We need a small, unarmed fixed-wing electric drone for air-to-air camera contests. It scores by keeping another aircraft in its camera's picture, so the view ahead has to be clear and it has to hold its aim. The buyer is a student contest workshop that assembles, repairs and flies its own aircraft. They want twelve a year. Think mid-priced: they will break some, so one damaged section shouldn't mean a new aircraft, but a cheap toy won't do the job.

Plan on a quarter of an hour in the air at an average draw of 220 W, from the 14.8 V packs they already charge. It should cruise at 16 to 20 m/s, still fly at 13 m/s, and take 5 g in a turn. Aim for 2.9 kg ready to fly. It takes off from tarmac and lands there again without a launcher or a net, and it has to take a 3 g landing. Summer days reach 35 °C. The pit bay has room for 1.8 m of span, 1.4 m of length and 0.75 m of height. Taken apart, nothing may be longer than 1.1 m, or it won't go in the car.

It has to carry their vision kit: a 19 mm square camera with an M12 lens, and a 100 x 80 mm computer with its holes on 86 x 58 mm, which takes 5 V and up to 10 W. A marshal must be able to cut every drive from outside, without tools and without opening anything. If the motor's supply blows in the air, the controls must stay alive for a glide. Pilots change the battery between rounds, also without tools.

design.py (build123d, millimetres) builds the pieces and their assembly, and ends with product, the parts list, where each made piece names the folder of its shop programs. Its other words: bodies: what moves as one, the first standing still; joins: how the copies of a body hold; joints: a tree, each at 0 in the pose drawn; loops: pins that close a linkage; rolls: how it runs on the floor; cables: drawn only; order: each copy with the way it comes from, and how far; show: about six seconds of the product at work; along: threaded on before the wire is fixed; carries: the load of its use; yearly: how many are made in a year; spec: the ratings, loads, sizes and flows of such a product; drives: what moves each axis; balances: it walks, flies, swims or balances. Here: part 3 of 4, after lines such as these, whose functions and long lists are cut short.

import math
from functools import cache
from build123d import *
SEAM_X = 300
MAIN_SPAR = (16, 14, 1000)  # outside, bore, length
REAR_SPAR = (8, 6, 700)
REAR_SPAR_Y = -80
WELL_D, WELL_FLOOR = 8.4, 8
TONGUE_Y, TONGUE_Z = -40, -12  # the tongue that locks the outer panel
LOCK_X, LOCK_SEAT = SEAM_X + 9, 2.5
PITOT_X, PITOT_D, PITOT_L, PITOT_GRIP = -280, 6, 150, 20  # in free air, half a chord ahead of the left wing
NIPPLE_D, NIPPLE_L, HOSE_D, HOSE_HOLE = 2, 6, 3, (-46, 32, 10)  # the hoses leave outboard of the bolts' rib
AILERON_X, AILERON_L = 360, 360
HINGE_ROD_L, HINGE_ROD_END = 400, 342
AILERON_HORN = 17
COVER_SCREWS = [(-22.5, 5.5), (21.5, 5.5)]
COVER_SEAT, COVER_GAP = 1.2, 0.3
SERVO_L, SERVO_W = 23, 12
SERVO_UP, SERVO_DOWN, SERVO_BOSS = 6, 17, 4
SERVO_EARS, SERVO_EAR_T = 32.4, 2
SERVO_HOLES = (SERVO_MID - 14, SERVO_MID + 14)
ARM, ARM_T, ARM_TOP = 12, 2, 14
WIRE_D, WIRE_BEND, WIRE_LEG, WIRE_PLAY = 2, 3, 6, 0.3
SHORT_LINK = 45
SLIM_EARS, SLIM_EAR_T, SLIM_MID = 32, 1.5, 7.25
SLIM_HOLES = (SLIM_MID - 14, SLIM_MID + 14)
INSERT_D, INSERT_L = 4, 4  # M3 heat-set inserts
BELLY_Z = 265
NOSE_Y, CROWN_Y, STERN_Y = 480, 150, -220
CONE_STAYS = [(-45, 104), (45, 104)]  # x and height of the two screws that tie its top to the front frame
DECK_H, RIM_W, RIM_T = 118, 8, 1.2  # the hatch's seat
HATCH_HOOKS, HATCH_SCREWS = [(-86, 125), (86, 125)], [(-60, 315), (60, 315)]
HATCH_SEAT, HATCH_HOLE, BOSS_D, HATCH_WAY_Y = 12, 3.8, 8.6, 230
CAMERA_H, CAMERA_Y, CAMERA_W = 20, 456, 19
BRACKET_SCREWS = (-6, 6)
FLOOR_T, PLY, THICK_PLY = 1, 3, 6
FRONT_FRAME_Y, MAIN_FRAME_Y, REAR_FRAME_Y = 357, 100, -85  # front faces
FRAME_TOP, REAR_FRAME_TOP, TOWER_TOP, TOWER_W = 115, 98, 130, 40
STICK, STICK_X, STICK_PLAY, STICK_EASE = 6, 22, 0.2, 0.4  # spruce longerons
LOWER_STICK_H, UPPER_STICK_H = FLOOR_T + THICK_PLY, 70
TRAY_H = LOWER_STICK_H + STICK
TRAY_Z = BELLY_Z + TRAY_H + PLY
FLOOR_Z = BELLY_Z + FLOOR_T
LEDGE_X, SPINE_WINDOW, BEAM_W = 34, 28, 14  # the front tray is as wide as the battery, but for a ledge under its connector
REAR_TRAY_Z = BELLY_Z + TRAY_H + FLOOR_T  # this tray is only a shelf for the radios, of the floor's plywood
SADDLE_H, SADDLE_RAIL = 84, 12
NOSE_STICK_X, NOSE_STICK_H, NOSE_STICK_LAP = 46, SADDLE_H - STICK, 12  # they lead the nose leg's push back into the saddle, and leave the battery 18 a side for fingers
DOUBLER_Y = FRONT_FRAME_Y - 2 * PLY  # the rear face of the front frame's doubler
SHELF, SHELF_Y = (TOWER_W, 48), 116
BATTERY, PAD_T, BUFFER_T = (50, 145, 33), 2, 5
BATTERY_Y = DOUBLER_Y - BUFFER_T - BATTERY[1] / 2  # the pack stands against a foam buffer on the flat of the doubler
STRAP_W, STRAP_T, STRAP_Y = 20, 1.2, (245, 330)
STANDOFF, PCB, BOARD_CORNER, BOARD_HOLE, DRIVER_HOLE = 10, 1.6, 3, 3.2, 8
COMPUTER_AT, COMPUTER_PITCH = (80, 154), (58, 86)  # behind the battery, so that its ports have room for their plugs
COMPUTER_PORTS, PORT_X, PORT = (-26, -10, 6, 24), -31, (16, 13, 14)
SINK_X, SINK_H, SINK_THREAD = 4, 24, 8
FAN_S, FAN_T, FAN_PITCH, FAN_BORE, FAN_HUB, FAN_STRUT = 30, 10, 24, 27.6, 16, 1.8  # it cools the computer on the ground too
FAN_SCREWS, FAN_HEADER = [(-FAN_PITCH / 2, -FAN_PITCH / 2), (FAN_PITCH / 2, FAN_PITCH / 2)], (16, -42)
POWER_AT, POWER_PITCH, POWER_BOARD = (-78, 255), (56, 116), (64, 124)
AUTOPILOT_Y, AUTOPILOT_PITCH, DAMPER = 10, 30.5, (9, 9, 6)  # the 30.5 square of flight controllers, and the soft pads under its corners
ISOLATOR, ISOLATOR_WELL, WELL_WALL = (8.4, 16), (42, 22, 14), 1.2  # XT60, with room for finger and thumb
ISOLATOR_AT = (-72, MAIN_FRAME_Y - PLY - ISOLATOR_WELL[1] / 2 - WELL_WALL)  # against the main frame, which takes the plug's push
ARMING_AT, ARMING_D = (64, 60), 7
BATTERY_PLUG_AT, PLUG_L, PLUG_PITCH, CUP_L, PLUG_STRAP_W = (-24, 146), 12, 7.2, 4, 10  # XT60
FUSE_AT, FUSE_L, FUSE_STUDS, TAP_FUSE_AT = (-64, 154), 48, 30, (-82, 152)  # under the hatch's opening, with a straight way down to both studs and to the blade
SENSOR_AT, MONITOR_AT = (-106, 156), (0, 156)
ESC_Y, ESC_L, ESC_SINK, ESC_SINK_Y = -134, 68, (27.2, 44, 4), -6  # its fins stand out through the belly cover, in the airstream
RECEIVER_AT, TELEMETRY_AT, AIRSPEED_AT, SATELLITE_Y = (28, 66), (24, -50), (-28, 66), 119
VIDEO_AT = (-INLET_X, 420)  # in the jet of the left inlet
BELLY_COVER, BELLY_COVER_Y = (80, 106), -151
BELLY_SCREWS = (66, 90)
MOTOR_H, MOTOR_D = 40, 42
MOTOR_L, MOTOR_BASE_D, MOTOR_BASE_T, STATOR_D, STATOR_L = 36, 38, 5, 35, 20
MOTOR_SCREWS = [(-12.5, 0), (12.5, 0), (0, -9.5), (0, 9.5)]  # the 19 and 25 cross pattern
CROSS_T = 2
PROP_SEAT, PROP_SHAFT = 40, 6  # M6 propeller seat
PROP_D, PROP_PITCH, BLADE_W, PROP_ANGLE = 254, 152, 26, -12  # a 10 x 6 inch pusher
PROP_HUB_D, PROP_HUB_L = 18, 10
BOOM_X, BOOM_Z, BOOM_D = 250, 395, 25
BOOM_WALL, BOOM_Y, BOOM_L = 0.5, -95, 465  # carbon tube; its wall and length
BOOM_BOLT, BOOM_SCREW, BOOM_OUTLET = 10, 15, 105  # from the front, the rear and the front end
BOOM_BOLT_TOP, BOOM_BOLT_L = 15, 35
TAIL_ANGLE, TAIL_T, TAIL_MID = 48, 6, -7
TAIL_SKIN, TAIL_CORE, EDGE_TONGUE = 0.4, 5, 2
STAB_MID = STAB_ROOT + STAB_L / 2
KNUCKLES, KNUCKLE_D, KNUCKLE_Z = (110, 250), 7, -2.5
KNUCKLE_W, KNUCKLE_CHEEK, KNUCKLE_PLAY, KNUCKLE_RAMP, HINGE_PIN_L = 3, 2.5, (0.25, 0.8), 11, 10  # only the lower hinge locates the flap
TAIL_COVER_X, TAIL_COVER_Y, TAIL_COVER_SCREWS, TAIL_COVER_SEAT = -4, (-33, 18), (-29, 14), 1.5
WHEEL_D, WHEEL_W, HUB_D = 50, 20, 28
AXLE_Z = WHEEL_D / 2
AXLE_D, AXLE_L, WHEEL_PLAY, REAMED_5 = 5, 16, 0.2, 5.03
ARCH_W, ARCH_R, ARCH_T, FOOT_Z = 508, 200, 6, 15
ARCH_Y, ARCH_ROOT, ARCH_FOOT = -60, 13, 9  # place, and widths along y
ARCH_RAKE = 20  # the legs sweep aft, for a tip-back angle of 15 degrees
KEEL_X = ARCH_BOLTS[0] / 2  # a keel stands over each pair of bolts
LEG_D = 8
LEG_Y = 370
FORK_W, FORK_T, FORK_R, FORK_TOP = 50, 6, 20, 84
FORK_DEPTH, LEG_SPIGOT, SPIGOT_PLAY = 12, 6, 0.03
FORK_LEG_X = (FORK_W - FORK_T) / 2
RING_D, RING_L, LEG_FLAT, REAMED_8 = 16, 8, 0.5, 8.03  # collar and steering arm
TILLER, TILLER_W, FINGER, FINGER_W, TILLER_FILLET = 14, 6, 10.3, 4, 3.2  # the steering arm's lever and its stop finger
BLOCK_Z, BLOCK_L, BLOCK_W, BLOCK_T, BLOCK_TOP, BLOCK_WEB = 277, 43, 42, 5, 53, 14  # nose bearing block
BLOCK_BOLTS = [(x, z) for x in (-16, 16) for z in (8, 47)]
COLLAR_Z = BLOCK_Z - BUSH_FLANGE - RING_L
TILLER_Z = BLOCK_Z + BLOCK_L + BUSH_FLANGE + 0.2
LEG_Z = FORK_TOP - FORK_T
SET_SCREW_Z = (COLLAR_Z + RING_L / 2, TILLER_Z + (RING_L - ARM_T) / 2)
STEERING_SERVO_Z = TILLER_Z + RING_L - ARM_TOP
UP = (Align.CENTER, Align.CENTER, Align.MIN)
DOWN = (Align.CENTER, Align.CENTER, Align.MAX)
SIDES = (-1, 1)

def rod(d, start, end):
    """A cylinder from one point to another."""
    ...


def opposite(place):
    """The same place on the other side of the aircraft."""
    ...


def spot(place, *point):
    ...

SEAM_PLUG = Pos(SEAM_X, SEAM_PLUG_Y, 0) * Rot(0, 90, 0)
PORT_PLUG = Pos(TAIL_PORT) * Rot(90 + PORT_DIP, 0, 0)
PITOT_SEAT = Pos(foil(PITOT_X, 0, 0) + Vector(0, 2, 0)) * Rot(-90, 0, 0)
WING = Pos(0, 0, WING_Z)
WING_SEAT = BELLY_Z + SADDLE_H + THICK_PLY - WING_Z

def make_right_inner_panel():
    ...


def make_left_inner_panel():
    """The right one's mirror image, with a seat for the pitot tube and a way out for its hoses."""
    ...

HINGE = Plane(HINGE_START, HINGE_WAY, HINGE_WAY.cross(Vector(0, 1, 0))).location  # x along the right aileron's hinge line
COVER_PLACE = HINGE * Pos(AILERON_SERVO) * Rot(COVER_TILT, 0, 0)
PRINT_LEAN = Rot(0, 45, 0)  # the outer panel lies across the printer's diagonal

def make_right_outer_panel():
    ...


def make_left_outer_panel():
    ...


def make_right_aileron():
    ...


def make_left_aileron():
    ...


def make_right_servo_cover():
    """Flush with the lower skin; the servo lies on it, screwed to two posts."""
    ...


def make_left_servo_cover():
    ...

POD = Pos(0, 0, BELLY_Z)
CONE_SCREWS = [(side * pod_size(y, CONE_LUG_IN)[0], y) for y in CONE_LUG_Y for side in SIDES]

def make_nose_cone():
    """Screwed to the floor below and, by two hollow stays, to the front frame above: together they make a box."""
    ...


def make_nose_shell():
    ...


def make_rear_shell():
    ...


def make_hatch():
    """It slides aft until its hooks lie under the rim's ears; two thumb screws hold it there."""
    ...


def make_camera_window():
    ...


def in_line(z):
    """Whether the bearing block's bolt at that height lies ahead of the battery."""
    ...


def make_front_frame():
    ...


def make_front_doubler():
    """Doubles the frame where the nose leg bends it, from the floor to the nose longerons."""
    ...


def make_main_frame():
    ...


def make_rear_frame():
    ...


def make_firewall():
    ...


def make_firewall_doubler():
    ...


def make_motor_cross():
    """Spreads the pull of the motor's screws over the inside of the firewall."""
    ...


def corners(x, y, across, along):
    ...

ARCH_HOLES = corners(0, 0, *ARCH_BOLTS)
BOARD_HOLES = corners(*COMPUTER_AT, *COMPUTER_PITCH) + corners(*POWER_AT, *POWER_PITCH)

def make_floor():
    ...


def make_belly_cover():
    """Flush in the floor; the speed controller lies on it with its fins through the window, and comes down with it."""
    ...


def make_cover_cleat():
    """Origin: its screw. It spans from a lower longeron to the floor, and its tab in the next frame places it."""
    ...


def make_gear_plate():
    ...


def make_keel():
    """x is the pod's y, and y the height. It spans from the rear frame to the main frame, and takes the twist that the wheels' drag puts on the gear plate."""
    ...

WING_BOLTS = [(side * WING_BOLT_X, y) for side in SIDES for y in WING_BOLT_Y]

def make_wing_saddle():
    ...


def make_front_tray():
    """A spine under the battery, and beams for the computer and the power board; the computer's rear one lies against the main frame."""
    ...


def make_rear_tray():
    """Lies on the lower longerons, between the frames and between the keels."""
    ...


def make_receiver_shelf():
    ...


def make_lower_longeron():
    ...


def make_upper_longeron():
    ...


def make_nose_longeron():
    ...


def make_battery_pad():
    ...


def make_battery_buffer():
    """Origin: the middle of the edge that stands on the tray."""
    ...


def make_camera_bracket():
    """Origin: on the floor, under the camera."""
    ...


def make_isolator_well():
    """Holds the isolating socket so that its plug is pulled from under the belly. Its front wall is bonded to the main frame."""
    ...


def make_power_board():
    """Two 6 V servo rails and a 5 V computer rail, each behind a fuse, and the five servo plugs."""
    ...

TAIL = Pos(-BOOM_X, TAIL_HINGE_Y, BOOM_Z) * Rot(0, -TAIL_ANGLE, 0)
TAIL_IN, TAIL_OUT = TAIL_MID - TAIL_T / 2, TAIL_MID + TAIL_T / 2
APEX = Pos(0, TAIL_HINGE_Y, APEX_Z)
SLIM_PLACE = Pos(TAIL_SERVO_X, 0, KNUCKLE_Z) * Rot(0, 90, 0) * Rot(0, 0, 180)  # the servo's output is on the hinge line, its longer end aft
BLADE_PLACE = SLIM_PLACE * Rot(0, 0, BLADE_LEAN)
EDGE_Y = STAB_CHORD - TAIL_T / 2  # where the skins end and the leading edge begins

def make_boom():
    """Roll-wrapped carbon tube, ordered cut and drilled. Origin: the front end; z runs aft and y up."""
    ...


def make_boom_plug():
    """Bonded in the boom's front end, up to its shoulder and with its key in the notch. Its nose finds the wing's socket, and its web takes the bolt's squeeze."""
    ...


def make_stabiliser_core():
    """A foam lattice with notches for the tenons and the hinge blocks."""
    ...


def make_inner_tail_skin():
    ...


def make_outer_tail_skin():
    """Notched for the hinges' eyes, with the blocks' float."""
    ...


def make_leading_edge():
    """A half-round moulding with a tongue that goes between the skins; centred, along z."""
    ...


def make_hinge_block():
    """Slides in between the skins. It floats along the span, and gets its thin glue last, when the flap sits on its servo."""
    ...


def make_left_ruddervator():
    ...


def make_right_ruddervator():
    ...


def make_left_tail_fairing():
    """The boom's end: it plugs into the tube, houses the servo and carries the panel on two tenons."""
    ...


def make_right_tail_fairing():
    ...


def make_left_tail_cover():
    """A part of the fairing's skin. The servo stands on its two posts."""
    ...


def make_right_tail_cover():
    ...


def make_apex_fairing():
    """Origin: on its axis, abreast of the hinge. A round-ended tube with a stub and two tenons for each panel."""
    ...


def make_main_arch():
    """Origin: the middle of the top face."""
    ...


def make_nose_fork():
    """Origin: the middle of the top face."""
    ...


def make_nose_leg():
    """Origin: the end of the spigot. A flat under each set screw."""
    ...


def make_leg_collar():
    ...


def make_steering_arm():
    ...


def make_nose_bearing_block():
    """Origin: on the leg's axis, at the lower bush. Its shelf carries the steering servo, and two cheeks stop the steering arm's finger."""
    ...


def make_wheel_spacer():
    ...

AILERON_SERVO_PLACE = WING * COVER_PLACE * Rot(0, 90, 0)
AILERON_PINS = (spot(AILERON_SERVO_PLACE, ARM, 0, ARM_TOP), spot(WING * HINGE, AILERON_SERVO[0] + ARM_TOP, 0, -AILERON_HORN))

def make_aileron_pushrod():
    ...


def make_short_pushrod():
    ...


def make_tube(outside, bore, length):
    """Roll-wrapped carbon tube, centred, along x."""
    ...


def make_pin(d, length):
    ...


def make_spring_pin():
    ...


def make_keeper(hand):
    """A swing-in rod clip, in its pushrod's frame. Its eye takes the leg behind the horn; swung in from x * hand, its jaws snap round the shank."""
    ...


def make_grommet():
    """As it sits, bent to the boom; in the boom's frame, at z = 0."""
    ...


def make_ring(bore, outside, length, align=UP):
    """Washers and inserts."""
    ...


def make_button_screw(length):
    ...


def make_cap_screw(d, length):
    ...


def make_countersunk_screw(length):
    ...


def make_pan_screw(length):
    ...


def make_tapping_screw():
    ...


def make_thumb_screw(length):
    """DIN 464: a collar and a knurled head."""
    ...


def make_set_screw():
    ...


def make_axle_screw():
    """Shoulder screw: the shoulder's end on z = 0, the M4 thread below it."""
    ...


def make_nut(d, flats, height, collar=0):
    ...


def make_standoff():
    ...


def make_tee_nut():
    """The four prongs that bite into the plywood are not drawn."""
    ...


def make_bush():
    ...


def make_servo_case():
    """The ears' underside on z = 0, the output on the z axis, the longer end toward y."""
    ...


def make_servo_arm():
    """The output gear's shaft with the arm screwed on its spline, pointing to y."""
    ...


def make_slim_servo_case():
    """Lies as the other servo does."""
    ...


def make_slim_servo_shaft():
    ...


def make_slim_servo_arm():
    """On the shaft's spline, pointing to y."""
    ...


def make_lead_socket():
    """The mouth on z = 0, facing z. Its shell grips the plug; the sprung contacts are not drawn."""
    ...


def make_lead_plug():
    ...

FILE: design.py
def make_motor_base():
    with BuildPart() as base:
        with BuildSketch():
            Circle(MOTOR_BASE_D / 2)
            with PolarLocations(MOTOR_BASE_D / 2 - 1.5, 4, 45):
                Circle(6.5, mode=Mode.SUBTRACT)  # air and leads
            with Locations(*MOTOR_SCREWS):
                Circle(1.5, mode=Mode.SUBTRACT)
        extrude(amount=MOTOR_BASE_T)
        Cylinder(7, MOTOR_L - 3, align=UP)  # bearing tube
        Cylinder(PROP_SHAFT / 2 + 0.04, MOTOR_L, align=UP, mode=Mode.SUBTRACT)
    return base.part


def make_motor_stator():
    with BuildPart() as stator:
        with Locations((0, 0, (MOTOR_BASE_T + MOTOR_L - 3) / 2)):
            Cylinder(STATOR_D / 2, STATOR_L)
            Cylinder(STATOR_D / 2 - 1.5, STATOR_L + 6)  # the coils' ends
            Cylinder(7, MOTOR_L, mode=Mode.SUBTRACT)
            with PolarLocations(STATOR_D * 0.42, 12):
                Box(STATOR_D * 0.3, 1.4, MOTOR_L, mode=Mode.SUBTRACT)
    return stator.part


def make_motor_bell():
    with BuildPart() as bell:
        with BuildSketch(Plane.XZ):
            r, s, rim, web = MOTOR_D / 2, PROP_SHAFT / 2, MOTOR_BASE_T + 0.5, MOTOR_L - 2.8
            end = PROP_SEAT + PROP_HUB_L + 10
            Polygon((0, 0.5), (s, 0.5), (s, web), (r - 1.2, web), (r - 1.2, rim), (r, rim), (r, MOTOR_L - 0.8), (r - 0.8, MOTOR_L), (8, MOTOR_L), (8, PROP_SEAT), (s, PROP_SEAT), (s, end - 0.6), (s - 0.6, end), (0, end), align=None)
        revolve(axis=Axis.Z)
        with Locations((0, 0, (MOTOR_BASE_T + MOTOR_L - 3) / 2)):
            with PolarLocations((STATOR_D + MOTOR_D) / 4 - 0.2, 14):
                Box(2.4, 6, STATOR_L)  # magnets
        with Locations((0, 0, web - 1.8)):
            with PolarLocations(r, 7):
                Box(6, 10, 2.6, mode=Mode.SUBTRACT)  # air slots
    return bell.part


def make_propeller():
    """The hub on z = 0; it pushes toward -z when it turns clockwise, seen from +z."""
    tip = PROP_D / 2
    with BuildPart() as blade:
        for r in (5, 14, 25, 38, 54, 70, 86, 101, 113, 121, 125, tip):
            width = max(BLADE_W * math.sqrt(max(1 - ((r - 65) / 62.5) ** 2, 0)), 3)
            angle = min(math.atan(PROP_PITCH / (2 * math.pi * r)), math.radians(18 + r / 2))
            half, thick = width / math.cos(angle) / 2, 0.8 + 3.6 * (1 - r / tip) ** 1.5
            with BuildSketch(Plane(Plane.YZ.offset(r).location * Pos(0, PROP_HUB_L / 2) * Rot(0, 0, math.degrees(angle)))):
                with BuildLine():
                    ThreePointArc((-half, 0), (0, -0.75 * thick), (half, 0))
                    ThreePointArc((half, 0), (0, 0.25 * thick), (-half, 0))
                make_face()
        loft()
    with BuildPart() as propeller:
        Cylinder(PROP_HUB_D / 2, PROP_HUB_L, align=UP)
        with PolarLocations(0, 2):
            add(blade.part)
        Cylinder(PROP_SHAFT / 2 + 0.02, PROP_HUB_L, align=UP, mode=Mode.SUBTRACT)
    return propeller.part


def make_wheel_hub():
    """Centred, along z; the axle's head sinks into the +z side."""
    with BuildPart() as hub:
        Cylinder(HUB_D / 2, WHEEL_W)
        with Locations((0, 0, WHEEL_W / 2)):
            CounterBoreHole(AXLE_D / 2 + 0.04, 5, WHEEL_W - AXLE_L + 2 * WHEEL_PLAY)
        with BuildSketch():
            with PolarLocations(9.7, 6):
                Circle(2.9)
        extrude(amount=WHEEL_W, both=True, mode=Mode.SUBTRACT)
    return hub.part


def make_tyre():
    with BuildPart() as tyre:
        with BuildSketch(Plane.XZ):
            with Locations((WHEEL_D / 2 - 16, 0)):
                Ellipse(16, WHEEL_W / 2)
            Rectangle(HUB_D, 2 * WHEEL_W, mode=Mode.SUBTRACT)
        revolve(axis=Axis.Z)
    return tyre.part


def make_battery():
    with BuildPart() as pack:
        Box(*BATTERY, align=UP)
        fillet(pack.edges().filter_by(Axis.Y), 3)
    return pack.part


def make_strap():
    """Round the battery, the tray and the longerons. Origin: under the longerons."""
    height = STICK + PLY + PAD_T + BATTERY[2]
    with BuildPart() as strap:
        with BuildSketch(Plane.XZ):
            for grow, mode in ((STRAP_T, Mode.ADD), (0, Mode.SUBTRACT)):
                with BuildSketch(mode=Mode.PRIVATE) as loop:
                    with Locations((0, height / 2)):
                        Rectangle(BATTERY[0] + 2 * grow, height + 2 * grow)
                    fillet(loop.vertices().group_by(Axis.Y)[-1], 3 + grow)
                    fillet(loop.vertices().group_by(Axis.Y)[0], 0.1 + grow)
                add(loop.sketch, mode=mode)
        extrude(amount=STRAP_W / 2, both=True)
    return strap.part

def make_plug_strap():
    """Round the battery's connector, the tray's left rail and its longeron; in the pod's frame, at y = 0."""
    x, top = BATTERY_PLUG_AT[0], TRAY_H + PLY
    steps = [(-STICK_X, STICK, LOWER_STICK_H), *[(-(LEDGE_X + SPINE_WINDOW / 2) / 2, LEDGE_X - SPINE_WINDOW / 2, h) for h in (TRAY_H, top)], (x, ISOLATOR[1], top + ISOLATOR[0])]
    with BuildPart() as strap:
        with BuildSketch(Plane.XZ):
            inside = Polygon(*[(at + side * width / 2, h) for side in (1, -1) for at, width, h in steps[::side]], align=None)
            offset(amount=STRAP_T)
            add(inside, mode=Mode.SUBTRACT)
        extrude(amount=PLUG_STRAP_W / 2, both=True)
    return strap.part


def make_damper():
    with BuildPart() as pad:
        Box(*DAMPER, align=UP)
    return pad.part


def make_module(size, parts, holes=None, radius=2):
    """A bought board or case of that size on z = 0, with the parts (x, y, width, length, height) that stand on it."""
    with BuildPart() as module:
        with BuildSketch():
            RectangleRounded(*size[:2], radius)
            if holes:
                with GridLocations(*holes, 2, 2):
                    Circle(1.6, mode=Mode.SUBTRACT)
        extrude(amount=size[2])
        for x, y, *box in parts:
            with Locations((x, y, size[2])):
                Box(*box, align=UP)
    return module.part


SINK_HOLES = corners(SINK_X, 0, FAN_PITCH, FAN_PITCH)


def make_computer():
    sink = [(SINK_X, 0, 42, 62, 9), *[(SINK_X + 4 * k, 0, 1.2, 62, SINK_H) for k in range(-5, 6)]]
    posts = [(x, y, 5, 5, SINK_H) for x, y in SINK_HOLES]
    ports = [(PORT_X, y, *PORT) for y in COMPUTER_PORTS] + [(35, 0, 5, 51, 8), (0, 46, 22, 5, 4), (0, -44, 9, 11, 10), (*FAN_HEADER, 6, 4, 6)]
    with BuildPart() as computer:
        add(make_module((80, 100, PCB), sink + posts + ports, COMPUTER_PITCH, 3))
        with Locations(*[(x, y, PCB + SINK_H) for x, y in SINK_HOLES]):
            Hole(1.5, SINK_THREAD)
    return computer.part


def make_fan_frame():
    """The outlet on z = 0; the leads leave toward -y."""
    with BuildPart() as frame:
        with BuildSketch():
            RectangleRounded(FAN_S, FAN_S, 2.5)
            Circle(FAN_BORE / 2, mode=Mode.SUBTRACT)
            with GridLocations(FAN_PITCH, FAN_PITCH, 2, 2):
                Circle(BOARD_HOLE / 2, mode=Mode.SUBTRACT)
        extrude(amount=FAN_T)
        with BuildSketch():
            Circle(FAN_HUB / 2)
            with PolarLocations(0, 3, -90):
                Rectangle(FAN_BORE / 2 + 0.5, 3.4, align=(Align.MIN, Align.CENTER))
        extrude(amount=FAN_STRUT)
    return frame.part


def make_fan_rotor():
    low, high = FAN_STRUT + 0.4, FAN_T - 0.5
    with BuildPart() as blade:
        for r, lean, half in ((FAN_HUB / 2 - 1.5, 48, 3.2), (FAN_BORE / 2 - 1.2, 28, 4.4)):
            with BuildSketch(Plane(Plane.YZ.offset(r).location * Pos(0, (low + high) / 2) * Rot(0, 0, lean))):
                with BuildLine():
                    ThreePointArc((-half, 0), (0, 1.2), (half, 0))
                    ThreePointArc((half, 0), (0, 0.5), (-half, 0))
                make_face()
        loft()
    with BuildPart() as rotor:
        add(rod(FAN_HUB, (0, 0, low), (0, 0, high)))
        with PolarLocations(0, 7):
            add(blade.part)
    return rotor.part


def make_autopilot():
    plugs = [(0, side * 16.5, 18, 5, 4.5) for side in SIDES] + [(side * 16.5, 0, 5, 18, 4.5) for side in SIDES]
    return make_module((38, 38, PCB), [(0, -2, 14, 14, 1.5), (-3, 9, 4, 4, 1), (4, 9, 3, 3, 1.2), *plugs], (AUTOPILOT_PITCH, AUTOPILOT_PITCH), 3)


def make_speed_controller():
    """The capacitors stand on one face, and the sink's fins on the other, below z = 0."""
    with BuildPart() as controller:
        add(make_module((30, ESC_L, 7), [(side * 6, 26, 9, 14, 4) for side in SIDES], radius=3))
        with Locations((0, ESC_SINK_Y)):
            with GridLocations((ESC_SINK[0] - 1.2) / 10, 0, 11, 1):
                Box(1.2, *ESC_SINK[1:], align=DOWN)
    return controller.part


def make_main_fuse():
    with BuildPart() as holder:
        add(make_module((16, FUSE_L, 9), [(0, 0, 13, 20, 8)], radius=5))
        with BuildSketch(Plane.XY.offset(9)):
            with GridLocations(0, FUSE_STUDS, 1, 2):
                RegularPolygon(4, 6, major_radius=False)  # the M5 nuts that hold the link
        extrude(amount=5)
    return holder.part


def make_satellite_receiver():
    return make_module((32, 32, 6), [(0, 0, 25, 25, 5)], radius=4)


def make_camera():
    """Centred on its side screws, looking along y."""
    with BuildPart() as camera:
        Box(CAMERA_W, CAMERA_W, CAMERA_W)
        fillet(camera.edges().filter_by(Axis.Y), 1.5)
        add([rod(12, (0, 0, 0), (0, 15, 0)), rod(14, (0, 14, 0), (0, 21, 0))])
        add([rod(2, (side * 5, 0, 0), (side * CAMERA_W, 0, 0)) for side in SIDES], mode=Mode.SUBTRACT)
    return camera.part


def make_pitot():
    """Its collar's seat on z = 0; the nipples for total and static pressure point aft."""
    with BuildPart() as tube:
        Cylinder(PITOT_D / 2, PITOT_L - PITOT_GRIP, align=UP)
        fillet(tube.edges().group_by(Axis.Z)[-1], 2)
        Cylinder(PITOT_D / 2 + 1, 2, align=UP)
        Cylinder(PITOT_D / 2, PITOT_GRIP, align=DOWN)
        add([rod(NIPPLE_D, (0, side * HOSE_D / 2, -PITOT_GRIP), (0, side * HOSE_D / 2, -PITOT_GRIP - NIPPLE_L)) for side in SIDES])
        add(rod(1.5, (0, 0, PITOT_L), (0, 0, PITOT_L / 2)), mode=Mode.SUBTRACT)
    return tube.part


def make_power_socket():
    with BuildPart() as socket:
        Box(*ISOLATOR, PLUG_L, align=UP)
        with GridLocations(0, PLUG_PITCH, 1, 2):
            Cylinder(2.1, PLUG_L + CUP_L, align=UP)  # solder cups
            Cylinder(1.75, 7, align=UP, mode=Mode.SUBTRACT)
    return socket.part


def make_battery_plug():
    with BuildPart() as plug:
        Box(*ISOLATOR, PLUG_L, align=DOWN)
        with GridLocations(0, PLUG_PITCH, 1, 2):
            Cylinder(2.1, PLUG_L + CUP_L, align=DOWN)
            Cylinder(1.75, 6.5, align=UP)
    return plug.part


def make_isolator_plug():
    """Its two pins are bridged inside the grip."""
    with BuildPart() as plug:
        Box(*ISOLATOR, ISOLATOR_WELL[2] + FLOOR_T, align=DOWN)
        fillet(plug.edges().filter_by(Axis.X).group_by(Axis.Z)[0], 3)
        with GridLocations(0, PLUG_PITCH, 1, 2):
            Cylinder(1.75, 6.5, align=UP)
    return plug.part


def make_arming_button():
    with BuildPart() as button:
        Box(11, 11, 8, align=UP)
        Cylinder(ARMING_D / 2, FLOOR_T + 0.5, align=DOWN)
    return button.part


# ---------------------------------------------------------------- places

X, Y, Z = Vector(1, 0, 0), Vector(0, 1, 0), Vector(0, 0, 1)
HANDS = ("Left", "Right")
FLIP = Rot(180, 0, 0)
AFT, FORWARD = Rot(90, 0, 0), Rot(-90, 0, 0)  # turn z that way; AFT stands a frame upright
way = lambda place, *axis: spot(place, *axis) - place.position
from_right = lambda place: [opposite(place), place]
from_left = lambda place: [place, opposite(place)]

OUTER_PANEL = WING * Pos(SEAM_X, 0, 0) * PRINT_LEAN.inverse()
BOOMS = [Pos(side * BOOM_X, BOOM_Y, BOOM_Z) * AFT for side in SIDES]
BOOM_SCREW_Y = BOOM_Y - BOOM_L + BOOM_SCREW
MOTOR = Pos(0, STERN_Y, BELLY_Z + MOTOR_H) * AFT
PROP = MOTOR * Rot(0, 0, PROP_ANGLE)
CROSS = MOTOR * Pos(0, 0, -2 * PLY - CROSS_T)
ARCH = Pos(0, ARCH_Y, BELLY_Z)
AXLES = from_right(Pos(ARCH_W / 2, ARCH_Y - ARCH_RAKE, AXLE_Z) * Rot(0, 90, 0))
NOSE_AXLE = Pos(0, LEG_Y, AXLE_Z) * Rot(0, 90, 0)
WHEELS = [axle * Pos(0, 0, WHEEL_PLAY + WHEEL_W / 2) for axle in AXLES] + [NOSE_AXLE]
BRACKET = Pos(0, CAMERA_Y, FLOOR_Z)
CAMERA = Pos(0, CAMERA_Y, BELLY_Z + CAMERA_H)
PITOT = WING * PITOT_SEAT
ISOLATOR_PLACE = Pos(*ISOLATOR_AT, FLOOR_Z + ISOLATOR_WELL[2])
BATTERY_PLUG = Plane((*BATTERY_PLUG_AT, TRAY_Z + ISOLATOR[0] / 2), Z, Y).location  # the battery has the socket, so that no live pin is bare
BOARD_Z, AUTOPILOT_Z = TRAY_Z + STANDOFF, REAR_TRAY_Z + DAMPER[2]
FAN = Pos(COMPUTER_AT[0] + SINK_X, COMPUTER_AT[1], BOARD_Z + PCB + SINK_H)
BLOCK_SEATS = [Pos(x, DOUBLER_Y + PLY * in_line(z), BLOCK_Z + z) * AFT for x, z in BLOCK_BOLTS]
SHELF_Z = BELLY_Z + TOWER_TOP

# The three linked controls: the servo's place, the turn of its arm, and the hole of the horn that its pushrod reaches
CONTROLS = ["left aileron", "right aileron", "nose steering"]
STEERING_SERVO = Pos(SHORT_LINK, LEG_Y + TILLER - ARM, STEERING_SERVO_Z) * Rot(0, 0, -90)
SERVOS = from_right(AILERON_SERVO_PLACE) + [STEERING_SERVO]
ARMS = [servo * Rot(0, 0, turn) for servo, turn in zip(SERVOS, (90, -90, 90))]
HORN_PINS = [place.position for place in from_right(Pos(AILERON_PINS[1]))] + [Vector(0, LEG_Y + TILLER, TILLER_Z + RING_L)]
ARM_PINS = [spot(arm, 0, ARM, ARM_TOP) for arm in ARMS]
SERVO_AXES = [way(servo, 0, 0, 1) for servo in SERVOS]
LINKS = [Plane(a + axis * WIRE_PLAY, (a - b).cross(axis), axis).location for a, b, axis in zip(ARM_PINS, HORN_PINS, SERVO_AXES)]
LINK_ENDS = [(link, link * Pos(0, -(a - b).length, 0) * Rot(0, 0, 180)) for link, a, b in zip(LINKS, ARM_PINS, HORN_PINS)]
KEEPERS = [[ends[(side > 0) != (k == 1)] for k, ends in enumerate(LINK_ENDS)] for side in SIDES]  # a left and a right one on each rod, so that both swing in from the free side
HINGES = [place.position for place in from_right(WING * HINGE * Pos(AILERON_L / 2, 0, 0))] + [Vector(0, LEG_Y, BLOCK_Z + BLOCK_L / 2)]
HINGE_RODS = from_right(WING * HINGE * Pos(HINGE_ROD_END - 1 - HINGE_ROD_L, 0, 0) * Rot(0, 90, 0))
COVERS = from_right(WING * COVER_PLACE)

# The ruddervators sit straight on their servos' splines
TAILS, TAIL_SERVOS, TAIL_ARMS = from_left(TAIL), from_left(TAIL * SLIM_PLACE), from_left(TAIL * BLADE_PLACE)
STABILISERS = from_left(TAIL * Pos(STAB_MID, 0, 0))
TAIL_AXES = [way(servo, 0, 0, 1) for servo in TAIL_SERVOS]

# A connector where each lead parts: at the wing's seams, and under the wing beside each boom
SEAM_PLUGS, TAIL_PLUGS = from_right(WING * SEAM_PLUG), from_right(WING * PORT_PLUG)
CONNECTORS = SEAM_PLUGS + TAIL_PLUGS

BELLY_HOLES = corners(0, BELLY_COVER_Y, *BELLY_SCREWS)
CLEATS = [Pos(x, y, FLOOR_Z + THICK_PLY / 2) * Rot(180 * (y < BELLY_COVER_Y), 180 * (x < 0), 0) * Pos(0, 0, -THICK_PLY / 2) for x, y in BELLY_HOLES]
TAPPING = {f"{name} servo": [servo * Pos(0, y, SERVO_EAR_T) for y in SERVO_HOLES] for name, servo in zip(CONTROLS, SERVOS)}
for k, (hand, side) in enumerate(zip(HANDS, SIDES)):
    TAPPING[f"{hand} servo cover"] = [COVERS[k] * Pos(side * x, y, -SERVO_W / 2 - COVER_SEAT) * FLIP for x, y in COVER_SCREWS]
    TAPPING[f"{hand} tail servo"] = [TAIL_SERVOS[k] * Pos(0, y, SLIM_EAR_T) for y in SLIM_HOLES]
    TAPPING[f"{hand} tail cover"] = [from_left(TAIL * Pos(TAIL_COVER_X - TAIL_COVER_SEAT, y, 0) * Rot(0, -90, 0))[k] for y in TAIL_COVER_SCREWS]
for name, holes in (("camera", [(0, CAMERA_Y + y) for y in BRACKET_SCREWS]), ("nose cone", CONE_SCREWS), ("belly cover", BELLY_HOLES)):
    TAPPING[name] = [POD * Pos(x, y, 0) * FLIP for x, y in holes]
INSERTS = [POD * Pos(x, y, DECK_H) for x, y in HATCH_SCREWS] + [POD * Pos(x, FRONT_FRAME_Y, h) * AFT for x, h in CONE_STAYS]
INSERTS += [WING * Pos(side * LOCK_X, TONGUE_Y, TONGUE_Z) * FLIP for side in SIDES]
INSERTS += [Pos(side * BOOM_X, BOOM_Y - BOOM_BOLT, BOOM_Z + BOOM_BOLT_TOP - BOOM_BOLT_L) * FLIP for side in SIDES]
INSERTS += [Pos(side * BOOM_X, BOOM_SCREW_Y, BOOM_Z + BOOM_D / 2 - 1) for side in SIDES]

if __name__ == "__main__":
    boom, boom_plug, grommet, hinge_block, spacer, damper = make_boom(), make_boom_plug(), make_grommet(), make_hinge_block(), make_wheel_spacer(), make_damper()
    core, inner_skin, outer_skin, leading_edge, keel = make_stabiliser_core(), make_inner_tail_skin(), make_outer_tail_skin(), make_leading_edge(), make_keel()
    lower_longeron, upper_longeron, nose_longeron, power_socket = make_lower_longeron(), make_upper_longeron(), make_nose_longeron(), make_power_socket()
    long_rod, (left_keeper, right_keeper), thumb_screw = make_aileron_pushrod(), map(make_keeper, SIDES), make_thumb_screw(HATCH_SEAT + INSERT_L)
    servo_case, servo_arm, hub, tyre, strap, bush = make_servo_case(), make_servo_arm(), make_wheel_hub(), make_tyre(), make_strap(), make_bush()
    hinge_rod, hinge_pin = make_pin(WIRE_D, HINGE_ROD_L), make_pin(WIRE_D, HINGE_PIN_L)
    slim_case, slim_shaft, slim_arm, lead_socket, lead_plug = make_slim_servo_case(), make_slim_servo_shaft(), make_slim_servo_arm(), make_lead_socket(), make_lead_plug()
    cleat, m2x5, (m3x6, m3x8, m3x12, m3x16) = make_cover_cleat(), make_pan_screw(5), map(make_button_screw, (6, 8, 12, 16))
    boom_bolt, wing_bolt, arch_bolt = make_cap_screw(3, BOOM_BOLT_L), make_cap_screw(4, 16), make_countersunk_screw(16)
    tapping, set_screw, axle, tee_nut, standoff = make_tapping_screw(), make_set_screw(), make_axle_screw(), make_tee_nut(), make_standoff()
    insert, washer, lock_nut = make_ring(3, INSERT_D, INSERT_L, DOWN), make_ring(3.2, 7, 0.5), make_nut(3, 5.5, 2.4, 1.6)
    assembly = Compound(children=[
        POD * make_floor(),  # Belly floor-1
        POD * Pos(0, FRONT_FRAME_Y, 0) * AFT * make_front_frame(),  # Front frame-1
        POD * Pos(0, FRONT_FRAME_Y - PLY, 0) * AFT * make_front_doubler(),  # Front doubler-1
        POD * Pos(0, MAIN_FRAME_Y, 0) * AFT * make_main_frame(),  # Main frame-1
        POD * Pos(0, REAR_FRAME_Y, 0) * AFT * make_rear_frame(),  # Rear frame-1
        POD * Pos(0, STERN_Y + PLY, 0) * AFT * make_firewall(),  # Firewall-1
        POD * Pos(0, STERN_Y + 2 * PLY, 0) * AFT * make_firewall_doubler(),  # Firewall doubler-1
        *[POD * Pos(side * STICK_X, FRONT_FRAME_Y, LOWER_STICK_H + STICK / 2) * AFT * lower_longeron for side in SIDES],  # Lower longeron
        *[POD * Pos(side * STICK_X, REAR_FRAME_Y, UPPER_STICK_H + STICK / 2) * AFT * upper_longeron for side in SIDES],  # Upper longeron
        *[POD * Pos(side * NOSE_STICK_X, FRONT_FRAME_Y, NOSE_STICK_H + STICK / 2) * AFT * nose_longeron for side in SIDES],  # Nose longeron
        Pos(0, ARCH_Y, FLOOR_Z) * make_gear_plate(),  # Gear plate-1
        *[POD * Plane.YZ.offset(side * KEEL_X - PLY / 2).location * keel for side in SIDES],  # Keel
        POD * Pos(0, 0, SADDLE_H) * make_wing_saddle(),  # Wing saddle-1
        POD * Pos(0, 0, TRAY_H) * make_front_tray(),  # Front tray-1
        POD * Pos(0, 0, TRAY_H) * make_rear_tray(),  # Rear tray-1
        Pos(0, SHELF_Y, SHELF_Z) * make_receiver_shelf(),  # Receiver shelf-1
        POD * make_nose_shell(),  # Nose shell-1
        POD * make_rear_shell(),  # Rear shell-1
        POD * make_hatch(),  # Hatch-1
        POD * make_nose_cone(),  # Nose cone-1
        POD * Pos(0, BELLY_COVER_Y, 0) * make_belly_cover(),  # Belly cover-1
        *[place * cleat for place in CLEATS],  # Cover cleat
        POD * Pos(0, NOSE_Y, CAMERA_H) * AFT * make_camera_window(),  # Camera window-1
        BRACKET * make_camera_bracket(),  # Camera bracket-1
        Pos(*ISOLATOR_AT, FLOOR_Z) * make_isolator_well(),  # Isolator well-1
        WING * make_left_inner_panel(),  # Left inner wing-1
        WING * make_right_inner_panel(),  # Right inner wing-1
        opposite(OUTER_PANEL) * make_left_outer_panel(),  # Left outer wing-1
        OUTER_PANEL * make_right_outer_panel(),  # Right outer wing-1
        WING * make_tube(*MAIN_SPAR),  # Main spar-1
        WING * Pos(0, REAR_SPAR_Y, 0) * make_tube(*REAR_SPAR),  # Rear spar-1
        opposite(WING * HINGE) * make_left_aileron(),  # Left aileron-1
        WING * HINGE * make_right_aileron(),  # Right aileron-1
        *[place * hinge_rod for place in HINGE_RODS],  # Aileron hinge rod
        COVERS[0] * make_left_servo_cover(),  # Left servo cover-1
        COVERS[1] * make_right_servo_cover(),  # Right servo cover-1
        *[place * boom for place in BOOMS],  # Boom
        *[place * boom_plug for place in BOOMS],  # Boom plug
        *[place * Pos(0, 0, BOOM_OUTLET) * grommet for place in BOOMS],  # Grommet
        TAILS[0] * make_left_tail_fairing(),  # Left tail fairing-1
        TAILS[1] * make_right_tail_fairing(),  # Right tail fairing-1
        TAILS[0] * make_left_tail_cover(),  # Left tail cover-1
        TAILS[1] * make_right_tail_cover(),  # Right tail cover-1
        APEX * make_apex_fairing(),  # Apex fairing-1
        *[place * Pos(0, 0, TAIL_MID - TAIL_CORE / 2) * core for place in STABILISERS],  # Stabiliser core
        *[place * Pos(0, 0, TAIL_IN) * inner_skin for place in STABILISERS],  # Inner tail skin
        *[place * Pos(0, 0, TAIL_OUT - TAIL_SKIN) * outer_skin for place in STABILISERS],  # Outer tail skin
        *[place * Pos(0, EDGE_Y, TAIL_MID) * Rot(0, 90, 0) * leading_edge for place in STABILISERS],  # Leading edge
        *[tail * Pos(-side * x, 0, 0) * hinge_block for tail, side in zip(TAILS, SIDES) for x in KNUCKLES],  # Hinge block
        *[tail * Pos(-side * x - HINGE_PIN_L / 2, 0, KNUCKLE_Z) * Rot(0, 90, 0) * hinge_pin for tail, side in zip(TAILS, SIDES) for x in KNUCKLES],  # Hinge pin
        TAILS[0] * make_left_ruddervator(),  # Left ruddervator-1
        TAILS[1] * make_right_ruddervator(),  # Right ruddervator-1
        *[place * servo_case for place in SERVOS],  # Servo case
        *[place * servo_arm for place in ARMS],  # Servo arm
        *[place * slim_case for place in TAIL_SERVOS],  # Tail servo case
        *[place * slim_shaft for place in TAIL_ARMS],  # Tail servo shaft
        *[place * slim_arm for place in TAIL_ARMS],  # Tail servo arm
        *[place * lead_socket for place in CONNECTORS],  # Lead socket
        *[place * lead_plug for place in CONNECTORS],  # Lead plug
        *[place * long_rod for place in LINKS[:2]],  # Aileron pushrod
        LINKS[2] * make_short_pushrod(),  # Short pushrod-1
        *[place * left_keeper for place in KEEPERS[0]],  # Left pushrod keeper
        *[place * right_keeper for place in KEEPERS[1]],  # Right pushrod keeper
        ARCH * make_main_arch(),  # Main arch-1
        *[place * hub for place in WHEELS],  # Wheel hub
        *[place * tyre for place in WHEELS],  # Tyre
        *[place * axle for place in AXLES],  # Main axle
        NOSE_AXLE * Pos(0, 0, -FORK_W / 2) * make_pin(AXLE_D, FORK_W),  # Nose axle-1
        *[NOSE_AXLE * turn * Pos(0, 0, (WHEEL_W + WHEEL_PLAY) / 2) * spacer for turn in (FLIP, Pos())],  # Wheel spacer
        Pos(0, LEG_Y, FORK_TOP) * make_nose_fork(),  # Nose fork-1
        Pos(0, LEG_Y, LEG_Z) * make_nose_leg(),  # Nose leg-1
        Pos(0, LEG_Y + FORK_DEPTH / 2, FORK_TOP - FORK_T / 2) * AFT * make_spring_pin(),  # Fork pin-1
        Pos(0, LEG_Y, COLLAR_Z) * make_leg_collar(),  # Leg collar-1
        Pos(0, LEG_Y, TILLER_Z) * make_steering_arm(),  # Steering arm-1
        Pos(0, LEG_Y, BLOCK_Z) * make_nose_bearing_block(),  # Nose bearing block-1
        *[Pos(0, LEG_Y, BLOCK_Z) * place * bush for place in (FLIP, Pos(0, 0, BLOCK_L))],  # Leg bush
        CROSS * make_motor_cross(),  # Motor cross-1
        MOTOR * make_motor_base(),  # Motor base-1
        MOTOR * make_motor_stator(),  # Motor stator-1
        PROP * make_motor_bell(),  # Motor bell-1
        PROP * Pos(0, 0, PROP_SEAT) * make_propeller(),  # Propeller-1
        PROP * Pos(0, 0, PROP_SEAT + PROP_HUB_L) * make_ring(6.4, 12, 1.6),  # Prop washer-1
        PROP * Pos(0, 0, PROP_SEAT + PROP_HUB_L + 1.6) * make_nut(PROP_SHAFT, 10, 5.2, 1.8),  # Prop nut-1
        Pos(0, BATTERY_Y, TRAY_Z) * make_battery_pad(),  # Battery pad-1
        Pos(0, DOUBLER_Y, TRAY_Z) * AFT * make_battery_buffer(),  # Battery buffer-1
        Pos(0, BATTERY_Y, TRAY_Z + PAD_T) * make_battery(),  # Battery-1
        *[POD * Pos(0, y, LOWER_STICK_H) * strap for y in STRAP_Y],  # Battery strap
        BATTERY_PLUG * power_socket,  # Battery socket-1
        BATTERY_PLUG * make_battery_plug(),  # Battery plug-1
        POD * Pos(0, BATTERY_PLUG_AT[1], 0) * make_plug_strap(),  # Plug strap-1
        Pos(*FUSE_AT, FLOOR_Z) * make_main_fuse(),  # Main fuse-1
        Pos(*TAP_FUSE_AT, FLOOR_Z) * make_module((10, 30, 10), [(0, 0, 8, 15, 12)]),  # Tap fuse-1
        Pos(*MONITOR_AT, FLOOR_Z) * make_module((24, 36, 3), [(0, 13, 16, 6, 6), (0, -13, 8, 6, 4)]),  # Cell monitor-1
        ISOLATOR_PLACE * power_socket,  # Isolator socket-1
        ISOLATOR_PLACE * make_isolator_plug(),  # Isolator plug-1
        Pos(*SENSOR_AT, FLOOR_Z) * Rot(0, 0, 180) * make_module((22, 30, 5), [(0, 0, 10, 8, 2), (8, 0, 5, 12, 4)]),  # Current sensor-1
        Pos(0, ESC_Y, FLOOR_Z) * make_speed_controller(),  # Speed controller-1
        Pos(*POWER_AT, BOARD_Z) * make_power_board(),  # Power board-1
        Pos(*COMPUTER_AT, BOARD_Z) * make_computer(),  # Computer-1
        FAN * make_fan_frame(),  # Fan frame-1
        FAN * make_fan_rotor(),  # Fan rotor-1
        *[FAN * Pos(x, y, FAN_T) * m3x16 for x, y in FAN_SCREWS],  # Fan screw
        *[Pos(x, y, REAR_TRAY_Z) * damper for x, y in corners(0, AUTOPILOT_Y, AUTOPILOT_PITCH, AUTOPILOT_PITCH)],  # Damper
        Pos(0, AUTOPILOT_Y, AUTOPILOT_Z) * make_autopilot(),  # Flight controller-1
        Pos(*RECEIVER_AT, REAR_TRAY_Z) * make_module((18, 28, 5), [(0, -11, 10, 4, 3)]),  # Control receiver-1
        Pos(*TELEMETRY_AT, REAR_TRAY_Z) * make_module((26, 44, 8), [(0, 18, 12, 5, 3)]),  # Telemetry radio-1
        Pos(*VIDEO_AT, FLOOR_Z) * make_module((30, 36, 5), [(3 * k, 0, 1.2, 30, 4) for k in range(-4, 5)]),  # Video transmitter-1
        Pos(*AIRSPEED_AT, REAR_TRAY_Z) * make_module((18, 22, 3), [(0, 2, 11, 11, 6)]),  # Airspeed sensor-1
        Pos(0, SATELLITE_Y, SHELF_Z + PLY) * make_satellite_receiver(),  # Satellite receiver-1
        Pos(*ARMING_AT, FLOOR_Z) * make_arming_button(),  # Arming button-1
        CAMERA * make_camera(),  # Camera-1
        PITOT * make_pitot(),  # Pitot tube-1
        *[Pos(x, y, TRAY_Z) * standoff for x, y in BOARD_HOLES],  # Standoff
        *[POD * Pos(x, y, TRAY_H) * FLIP * m3x8 for x, y in BOARD_HOLES],  # Tray screw
        *[Pos(x, y, BOARD_Z + PCB) * m3x6 for x, y in BOARD_HOLES],  # Board screw
        *[Pos(x, ARCH_Y + y, FLOOR_Z + THICK_PLY) * tee_nut for x, y in ARCH_HOLES],  # Tee nut
        *[POD * Pos(x, y, SADDLE_H) * FLIP * tee_nut for x, y in WING_BOLTS],  # Tee nut
        *[ARCH * Pos(x, y, -ARCH_T) * FLIP * arch_bolt for x, y in ARCH_HOLES],  # Arch bolt
        *[WING * Pos(x, y, WING_SEAT + WELL_FLOOR) * wing_bolt for x, y in WING_BOLTS],  # Wing bolt
        *[place * insert for place in INSERTS],  # Insert
        *[POD * Pos(x, y, DECK_H + HATCH_SEAT) * thumb_screw for x, y in HATCH_SCREWS],  # Hatch screw
        *[POD * Pos(x, FRONT_FRAME_Y - PLY, h) * AFT * m3x8 for x, h in CONE_STAYS],  # Cone screw

        *[WING * Pos(side * LOCK_X, TONGUE_Y, TONGUE_Z - LOCK_SEAT) * FLIP * m3x8 for side in SIDES],  # Panel screw
        *[Pos(side * BOOM_X, BOOM_Y - BOOM_BOLT, BOOM_Z + BOOM_BOLT_TOP) * boom_bolt for side in SIDES],  # Boom bolt
        *[Pos(side * BOOM_X, BOOM_SCREW_Y, BOOM_Z + BOOM_D / 2) * m3x6 for side in SIDES],  # Tail screw
        *[CROSS * Pos(x, y, 0) * FLIP * m3x12 for x, y in MOTOR_SCREWS],  # Motor screw
        *[seat * Pos(0, 0, 0.5) * m3x16 for seat in BLOCK_SEATS],  # Block screw
        *[seat * washer for seat in BLOCK_SEATS],  # Block washer
        *[Pos(x, FRONT_FRAME_Y + BLOCK_T, BLOCK_Z + z) * FORWARD * lock_nut for x, z in BLOCK_BOLTS],  # Block nut
        *[Pos(0, LEG_Y + LEG_D / 2 - LEG_FLAT + 4, z) * FORWARD * set_screw for z in SET_SCREW_Z],  # Set screw
        Pos(FORK_LEG_X, LEG_Y, AXLE_Z - AXLE_D / 2 - 4) * FLIP * set_screw,  # Set screw-3
        *[place * m2x5 for place in from_right(CAMERA * Pos(CAMERA_W / 2 + 2.5, 0, 0) * Rot(0, 90, 0))],  # Camera screw
        *[place * tapping for places in TAPPING.values() for place in places],  # Tapping screw
    ])


# ---------------------------------------------------------------- product

def made(name, material, finish, **more):
    return {name: {"folder": name.lower().replace(" ", "_"), "material": material, "finish": finish, **more}}


def bought(name, material, finish, grams, **more):
    return {"bought": name, "material": material, "finish": finish, "grams": grams, **more}


def thread(d, pitch, start, end, male=False):
    return {"male": male, "d": d, "pitch": pitch, "from": list(start), "to": list(end)}


def copies(name, *numbers):
    return [f"{name}-{k}" for k in numbers]


def put(what, direction, travel, **more):
    return {"put": what if isinstance(what, list) else [what], "from": list(direction), "travel": travel, **more}


def group(name, first, *steps):
    return {"group": name, "steps": [{"put": first if isinstance(first, list) else [first]}, *steps]}


def cable(d, finish, *corners):
    """Straight from corner to corner, with bends of 3.3 diameters' radius."""
    corners = [Vector(p) for p in corners]
    ways = [(b - a).normalized() for a, b in zip(corners, corners[1:])]
    stations = [(corners[0], ways[0])]
    for corner, before, after in zip(corners[1:], ways, ways[1:]):
        back = max(3.3 * d * math.tan(math.radians(before.get_angle(after)) / 2), d)
        stations += [(corner - before * back, before), (corner + after * back, after)]
    stations.append((corners[-1], ways[-1]))
    return {"d": d, "finish": finish, "through": [["airframe", list(p), list(w)] for p, w in stations]}


def over(start, z, *rest):
    """Corners of a lead that rises from one plug to that height, passes the places (x, y) between, and drops into the last."""
    return [start, *[(p[0], p[1], z) for p in (start, *rest)], rest[-1]]


LIGHT, DARK = "#cfcfcf plastic", "#636363 plastic"
ALUMINIUM, HARD_ALUMINIUM, WIRE = "aluminium 6061-T6", "aluminium 7075-T6", "stainless spring steel 301"
SERVO_NAME = "hobby servo 20 g, 23 x 12 x 27, metal gears 300:1, potentiometer, 0.35 N m at 6 V"
SLIM_NAME = "slim hobby servo 9 g, 23.5 x 8 x 17, steel gears, potentiometer, 0.38 N m at 6 V"
MOTOR_NAME = "brushless outrunner motor 3520, 42 mm, 1000 KV, 600 W, 45 A, shaft 6"
FAN_NAME = "axial fan 30 x 30 x 10, 5 V 0.7 W, 7 m3/h"
WHEEL_NAME = "model aircraft wheel 50 x 20, bore 5, sponge rubber tyre on a nylon hub"
ISOLATOR_NAME = "XT60 isolating socket with loop plug, 60 A"
PLUG_NAME = "XT60 keyed connector pair, 60 A"

pieces = {}
for name in ("Front frame", "Front doubler", "Main frame", "Rear frame", "Firewall doubler", "Gear plate", "Keel", "Wing saddle", "Front tray", "Rear tray", "Receiver shelf", "Cover cleat"):
    pieces |= made(name, "plywood", "birch")
for name in ("Nose cone", "Nose shell", "Rear shell", "Hatch", "Camera bracket", "Isolator well", "Nose bearing block", "Hinge block", "Boom plug"):
    pieces |= made(name, "PA12", DARK)
for name in ("Apex fairing", *(f"{hand} {part}" for hand in HANDS for part in ("inner wing", "outer wing", "aileron", "servo cover", "tail fairing", "tail cover", "ruddervator"))):
    pieces |= made(name, "PA12", LIGHT)
for name in ("Motor cross", "Leg collar", "Steering arm"):
    pieces |= made(name, ALUMINIUM, "aluminium")
pieces |= made("Belly floor", "plywood", "#636363 paint") | made("Belly cover", "plywood", "#636363 paint") | made("Firewall", "plywood", "#d6d6d6 paint")
pieces |= made("Lower longeron", "spruce", "spruce") | made("Upper longeron", "spruce", "spruce") | made("Nose longeron", "spruce", "spruce")
pieces |= made("Camera window", "PC", "clear") | made("Stabiliser core", "foam", LIGHT) | made("Battery pad", "foam", "black plastic") | made("Battery buffer", "foam", "black plastic")
pieces |= made("Inner tail skin", "plywood", "#cfcfcf paint") | made("Outer tail skin", "plywood", "#cfcfcf paint") | made("Leading edge", "spruce", "#cfcfcf paint")
pieces |= made("Aileron pushrod", WIRE, "stainless steel") | made("Short pushrod", WIRE, "stainless steel")
pieces |= made("Wheel spacer", "acetal (POM)", LIGHT) | made("Nose fork", "aluminium 6061-T4", "aluminium") | made("Power board", "FR4", "green plastic")
pieces |= made("Main arch", HARD_ALUMINIUM, "aluminium") | made("Nose leg", HARD_ALUMINIUM, "aluminium")
pieces |= {
    "Main spar": bought("carbon fibre tube 16 x 14 x 1000", "carbon fibre", "black plastic", 73),
    "Rear spar": bought("carbon fibre tube 8 x 6 x 700", "carbon fibre", "black plastic", 24),
    "Boom": bought("carbon fibre tube 25 x 24, cut to 465 and drilled", "carbon fibre", "black plastic", 28),
    "Grommet": bought("rubber grommet 10 x 7, for thin sheet", "rubber EPDM", "black rubber", 0.4),
    "Aileron hinge rod": bought("carbon fibre rod 2 x 400", "carbon fibre", "black plastic", 2),
    "Servo case": bought(SERVO_NAME, "pa6, glass-filled", "black plastic", 18.5),
    "Servo arm": bought(SERVO_NAME, "pom", "white plastic", 1.5),
    "Tail servo case": bought(SLIM_NAME, "aluminium", "red plastic", 8.4),
    "Tail servo shaft": bought(SLIM_NAME, "steel", "steel", 0.6),
    "Tail servo arm": bought("aluminium servo arm 11 mm, for a 3.9 mm spline of 25 teeth", "aluminium", "aluminium", 0.4),
    "Lead socket": bought("keyed three-pin servo socket, 2.54 pitch, 3 A", "pa6", "black plastic", 0.6),
    "Lead plug": bought("keyed three-pin servo plug, 2.54 pitch, 3 A", "pa6", "black plastic", 0.4),
    **{f"{hand} pushrod keeper": bought(f"swing-in rod clip for 2 mm wire, {hand.lower()} hand", "pa6", "white plastic", 0.15) for hand in HANDS},
    "Wheel hub": bought(WHEEL_NAME, "pa6", "#9a9a9a plastic", 8),
    "Tyre": bought(WHEEL_NAME, "rubber EPDM", "#8a8a8a rubber", 8),
    "Main axle": bought("shoulder screw 5 x 16, M4, 12.9, thread lock", "steel", "blackened steel", 4.6, threads=[thread(4, 0.7, (0, 0, 0), (0, 0, -ARCH_T), True)]),
    "Fork pin": bought("slotted spring pin ISO 8752 2 x 12", "spring steel", "blackened steel", 0.2),
    "Leg bush": bought("flanged plain bush 8 x 10 x 7.5, flange 15, plastic", "filled pa6 with solid lubricant", "dark grey plastic", 0.45),
    "Motor base": bought(MOTOR_NAME, "aluminium 7075", "aluminium", 22, threads=[thread(3, 0.5, (x, y, 0), (x, y, MOTOR_BASE_T)) for x, y in MOTOR_SCREWS]),
    "Motor stator": bought(MOTOR_NAME, "copper on silicon steel", "copper", 72),
    "Motor bell": bought(MOTOR_NAME, "aluminium and steel", "aluminium", 66, threads=[thread(PROP_SHAFT, 1, (0, 0, PROP_SEAT + 8), (0, 0, PROP_SEAT + PROP_HUB_L + 10), True)]),
    "Propeller": bought("propeller 10 x 6 inch, pusher, two blades", "pa6, glass-filled", LIGHT, 19),
    "Battery": bought("lithium polymer battery 4S 14.8 V 5 Ah 30C, with balance plug", "lithium polymer", "blue plastic", 500),
    "Battery strap": bought("hook-and-loop battery strap 20 x 250", "fabric", "black fabric", 4),
    "Plug strap": bought("hook-and-loop strap 10 x 100", "fabric", "black fabric", 0.8),
    "Battery socket": bought(PLUG_NAME, "pa6", "yellow plastic", 4),
    "Battery plug": bought(PLUG_NAME, "pa6", "yellow plastic", 3),
    "Main fuse": bought("MIDI fuse 60 A 32 V in its holder", "pa6", "black plastic", 16),
    "Tap fuse": bought("mini blade fuse 10 A 32 V in its in-line holder", "pa6", "black plastic", 6),
    "Cell monitor": bought("cell monitor for 2 to 6 lithium cells, with thermistor, low-voltage alarm and telemetry output", "FR4", "black plastic", 6),
    "Isolator socket": bought(ISOLATOR_NAME, "pa6", "yellow plastic", 4),
    "Isolator plug": bought(ISOLATOR_NAME, "pa6", "yellow plastic", 5),
    "Current sensor": bought("power module: current sensor 90 A with 5 V 3 A logic supply", "FR4", "black plastic", 14),
    "Speed controller": bought("brushless speed controller 60 A, 3 to 6 cells, with heat sink", "aluminium", "red plastic", 52),
    "Computer": bought("vision computer 100 x 80, 5 V 10 W, with heat sink", "aluminium", "dark grey plastic", 140, threads=[thread(3, 0.5, (x, y, PCB + SINK_H), (x, y, PCB + SINK_H - SINK_THREAD)) for x, y in SINK_HOLES]),
    "Fan frame": bought(FAN_NAME, "pbt, glass-filled", "black plastic", 5.2),
    "Fan rotor": bought(FAN_NAME, "pbt, glass-filled, on a steel ring magnet", "dark grey plastic", 3.6),
    "Flight controller": bought("flight controller 30.5 mm, 5 V, with gyros, accelerometers and barometer", "FR4", "blue plastic", 11),
    "Damper": bought("damping pad for flight controllers 9 x 9 x 6, soft foam, adhesive on both faces", "foam", "black plastic", 0.1),
    "Control receiver": bought("radio control receiver 2.4 GHz, 5 V, with ceramic antenna", "FR4", "black plastic", 5),
    "Telemetry radio": bought("telemetry radio 868 MHz, 5 V, with helical antenna", "FR4", "black plastic", 15),
    "Video transmitter": bought("video transmitter 5.8 GHz, 7 to 26 V, 4 W, with antenna and heat sink", "aluminium", "red plastic", 16),
    "Airspeed sensor": bought("differential pressure airspeed sensor, 5 V", "FR4", "black plastic", 4),
    "Satellite receiver": bought("satellite receiver with compass, 5 V", "FR4", "beige plastic", 16),
    "Arming button": bought("arming push button 7 mm, lit, 5 V", "pa6", "black plastic", 2),
    "Camera": bought("camera 19 x 19 with M12 lens, USB, 5 V", "aluminium", "black plastic", 12, threads=[thread(2, 0.4, (side * CAMERA_W / 2, 0, 0), (side * 5, 0, 0)) for side in SIDES]),
    "Pitot tube": bought("pitot-static tube 6 x 150", "aluminium", "aluminium", 7),
    "Standoff": bought("hexagon standoff M3 x 10, tapped through, 5.5 across flats, aluminium", "aluminium", "aluminium", 0.5, threads=[thread(3, 0.5, (0, 0, 0), (0, 0, STANDOFF))]),
    "Hatch screw": bought("knurled thumb screw DIN 464 M3 x 16, aluminium", "aluminium", "aluminium", 1.4, threads=[thread(3, 0.5, (0, 0, 0), (0, 0, -HATCH_SEAT - INSERT_L), True)]),
    "Tee nut": bought("tee nut M4 x 8, four prongs, steel", "mild steel", "zinc steel", 2, threads=[thread(4, 0.7, (0, 0, -6.9), (0, 0, 1.1))]),
}
# The motor shakes the whole airframe: every machine screw that has no lock nut goes in with medium thread lock, but for the hatch's.
pieces |= {name: {"bought": size} for name, size in {
    "Hinge pin": "ISO2338 2x10", "Nose axle": "ISO2338 5x50", "Prop washer": "ISO7089 M6", "Prop nut": "ISO7040 M6",
    "Board screw": "ISO7380 M3x6", "Tail screw": "ISO7380 M3x6", "Tray screw": "ISO7380 M3x8", "Cone screw": "ISO7380 M3x8", "Panel screw": "ISO7380 M3x8",
    "Motor screw": "ISO7380 M3x12", "Block screw": "ISO7380 M3x16", "Fan screw": "ISO7380 M3x16", "Block washer": "ISO7089 M3", "Block nut": "ISO10511 M3",
    "Arch bolt": "ISO10642 M4x16", "Wing bolt": "ISO4762 M4x16", "Boom bolt": "ISO4762 M3x35", "Insert": "INSERT M3x4",
    "Set screw": "ISO4026 M3x4", "Camera screw": "ISO7045 M2x5", "Tapping screw": "TAPPING 2.2x6.5"}.items()}

PUSHRODS = [*copies("Aileron pushrod", 1, 2), "Short pushrod-1"]
HORNS = ["Left aileron-1", "Right aileron-1", "Steering arm-1"]
THROWS, TAIL_THROW = [20, 20, 30], 25
LEVERS = [AILERON_HORN / ARM] * 2 + [TILLER / ARM]
SERVO_STALL, SERVO_SPEED, SLIM_STALL, SLIM_SPEED = 0.35, 500, 0.38, 400

bodies = {
    "airframe": [],
    "propeller": ["Motor bell-1", "Propeller-1", "Prop washer-1", "Prop nut-1"],
    "left aileron": [HORNS[0]],
    "right aileron": [HORNS[1]],
    "nose steering": [HORNS[2], "Nose leg-1", "Nose fork-1", "Fork pin-1", "Leg collar-1", "Nose axle-1", *copies("Set screw", 1, 2, 3), *copies("Wheel spacer", 1, 2)],
}
joints = [{"name": "propeller", "type": "hinge", "on": "airframe", "moves": "propeller", "at": list(spot(MOTOR, 0, 0, MOTOR_L / 2)), "axis": [0, 1, 0]}]
drives = [{"joint": "propeller", "by": ["Motor stator-1", "Motor bell-1"], "rated": 0.37, "peak": 0.42, "speed": 72000}]  # at 600 W, and at 45 A
loops, joins = [], []
for k, name in enumerate(CONTROLS):
    axis, keepers = list(SERVO_AXES[k]), [f"{hand} pushrod keeper-{k + 1}" for hand in HANDS]
    bodies |= {f"{name} servo": [f"Servo arm-{k + 1}"], f"{name} link": [PUSHRODS[k], *keepers]}
    joints += [
        {"name": name, "type": "hinge", "on": "airframe", "moves": name, "at": list(HINGES[k]), "axis": axis, "range": [-THROWS[k], THROWS[k]]},
        {"name": f"{name} servo", "type": "hinge", "on": "airframe", "moves": f"{name} servo", "at": list(spot(SERVOS[k], 0, 0, SERVO_UP + 1)), "axis": axis},
        {"name": f"{name} link", "type": "hinge", "on": f"{name} servo", "moves": f"{name} link", "at": list(ARM_PINS[k] - SERVO_AXES[k]), "axis": axis},
    ]
    loops.append({"between": [f"{name} link", name], "at": list(HORN_PINS[k] - SERVO_AXES[k]), "axis": axis})
    peak = SERVO_STALL * LEVERS[k]
    drives.append({"joint": name, "by": [f"Servo case-{k + 1}", f"Servo arm-{k + 1}"], "rated": round(peak / 3, 2), "peak": round(peak, 2), "speed": round(SERVO_SPEED / LEVERS[k])})
    joins += [[keeper, PUSHRODS[k], "snap"] for keeper in keepers]
for k, hand in enumerate(HANDS):
    name, flap, arm, shaft = f"{hand.lower()} ruddervator", f"{hand} ruddervator-1", f"Tail servo arm-{k + 1}", f"Tail servo shaft-{k + 1}"
    bodies[name] = [flap, arm, shaft, *copies("Hinge pin", 2 * k + 1, 2 * k + 2)]
    joints.append({"name": name, "type": "hinge", "on": "airframe", "moves": name, "at": list(TAIL_SERVOS[k].position + TAIL_AXES[k] * STAB_MID), "axis": list(TAIL_AXES[k]), "range": [-TAIL_THROW, TAIL_THROW]})
    drives.append({"joint": name, "by": [f"Tail servo case-{k + 1}", shaft], "rated": round(SLIM_STALL / 3, 2), "peak": SLIM_STALL, "speed": SLIM_SPEED})
    joins += [[arm, flap, "glue"], [shaft, arm, "press"]]  # a spline that is pushed in by hand: the servo's screws and the hinges keep it engaged
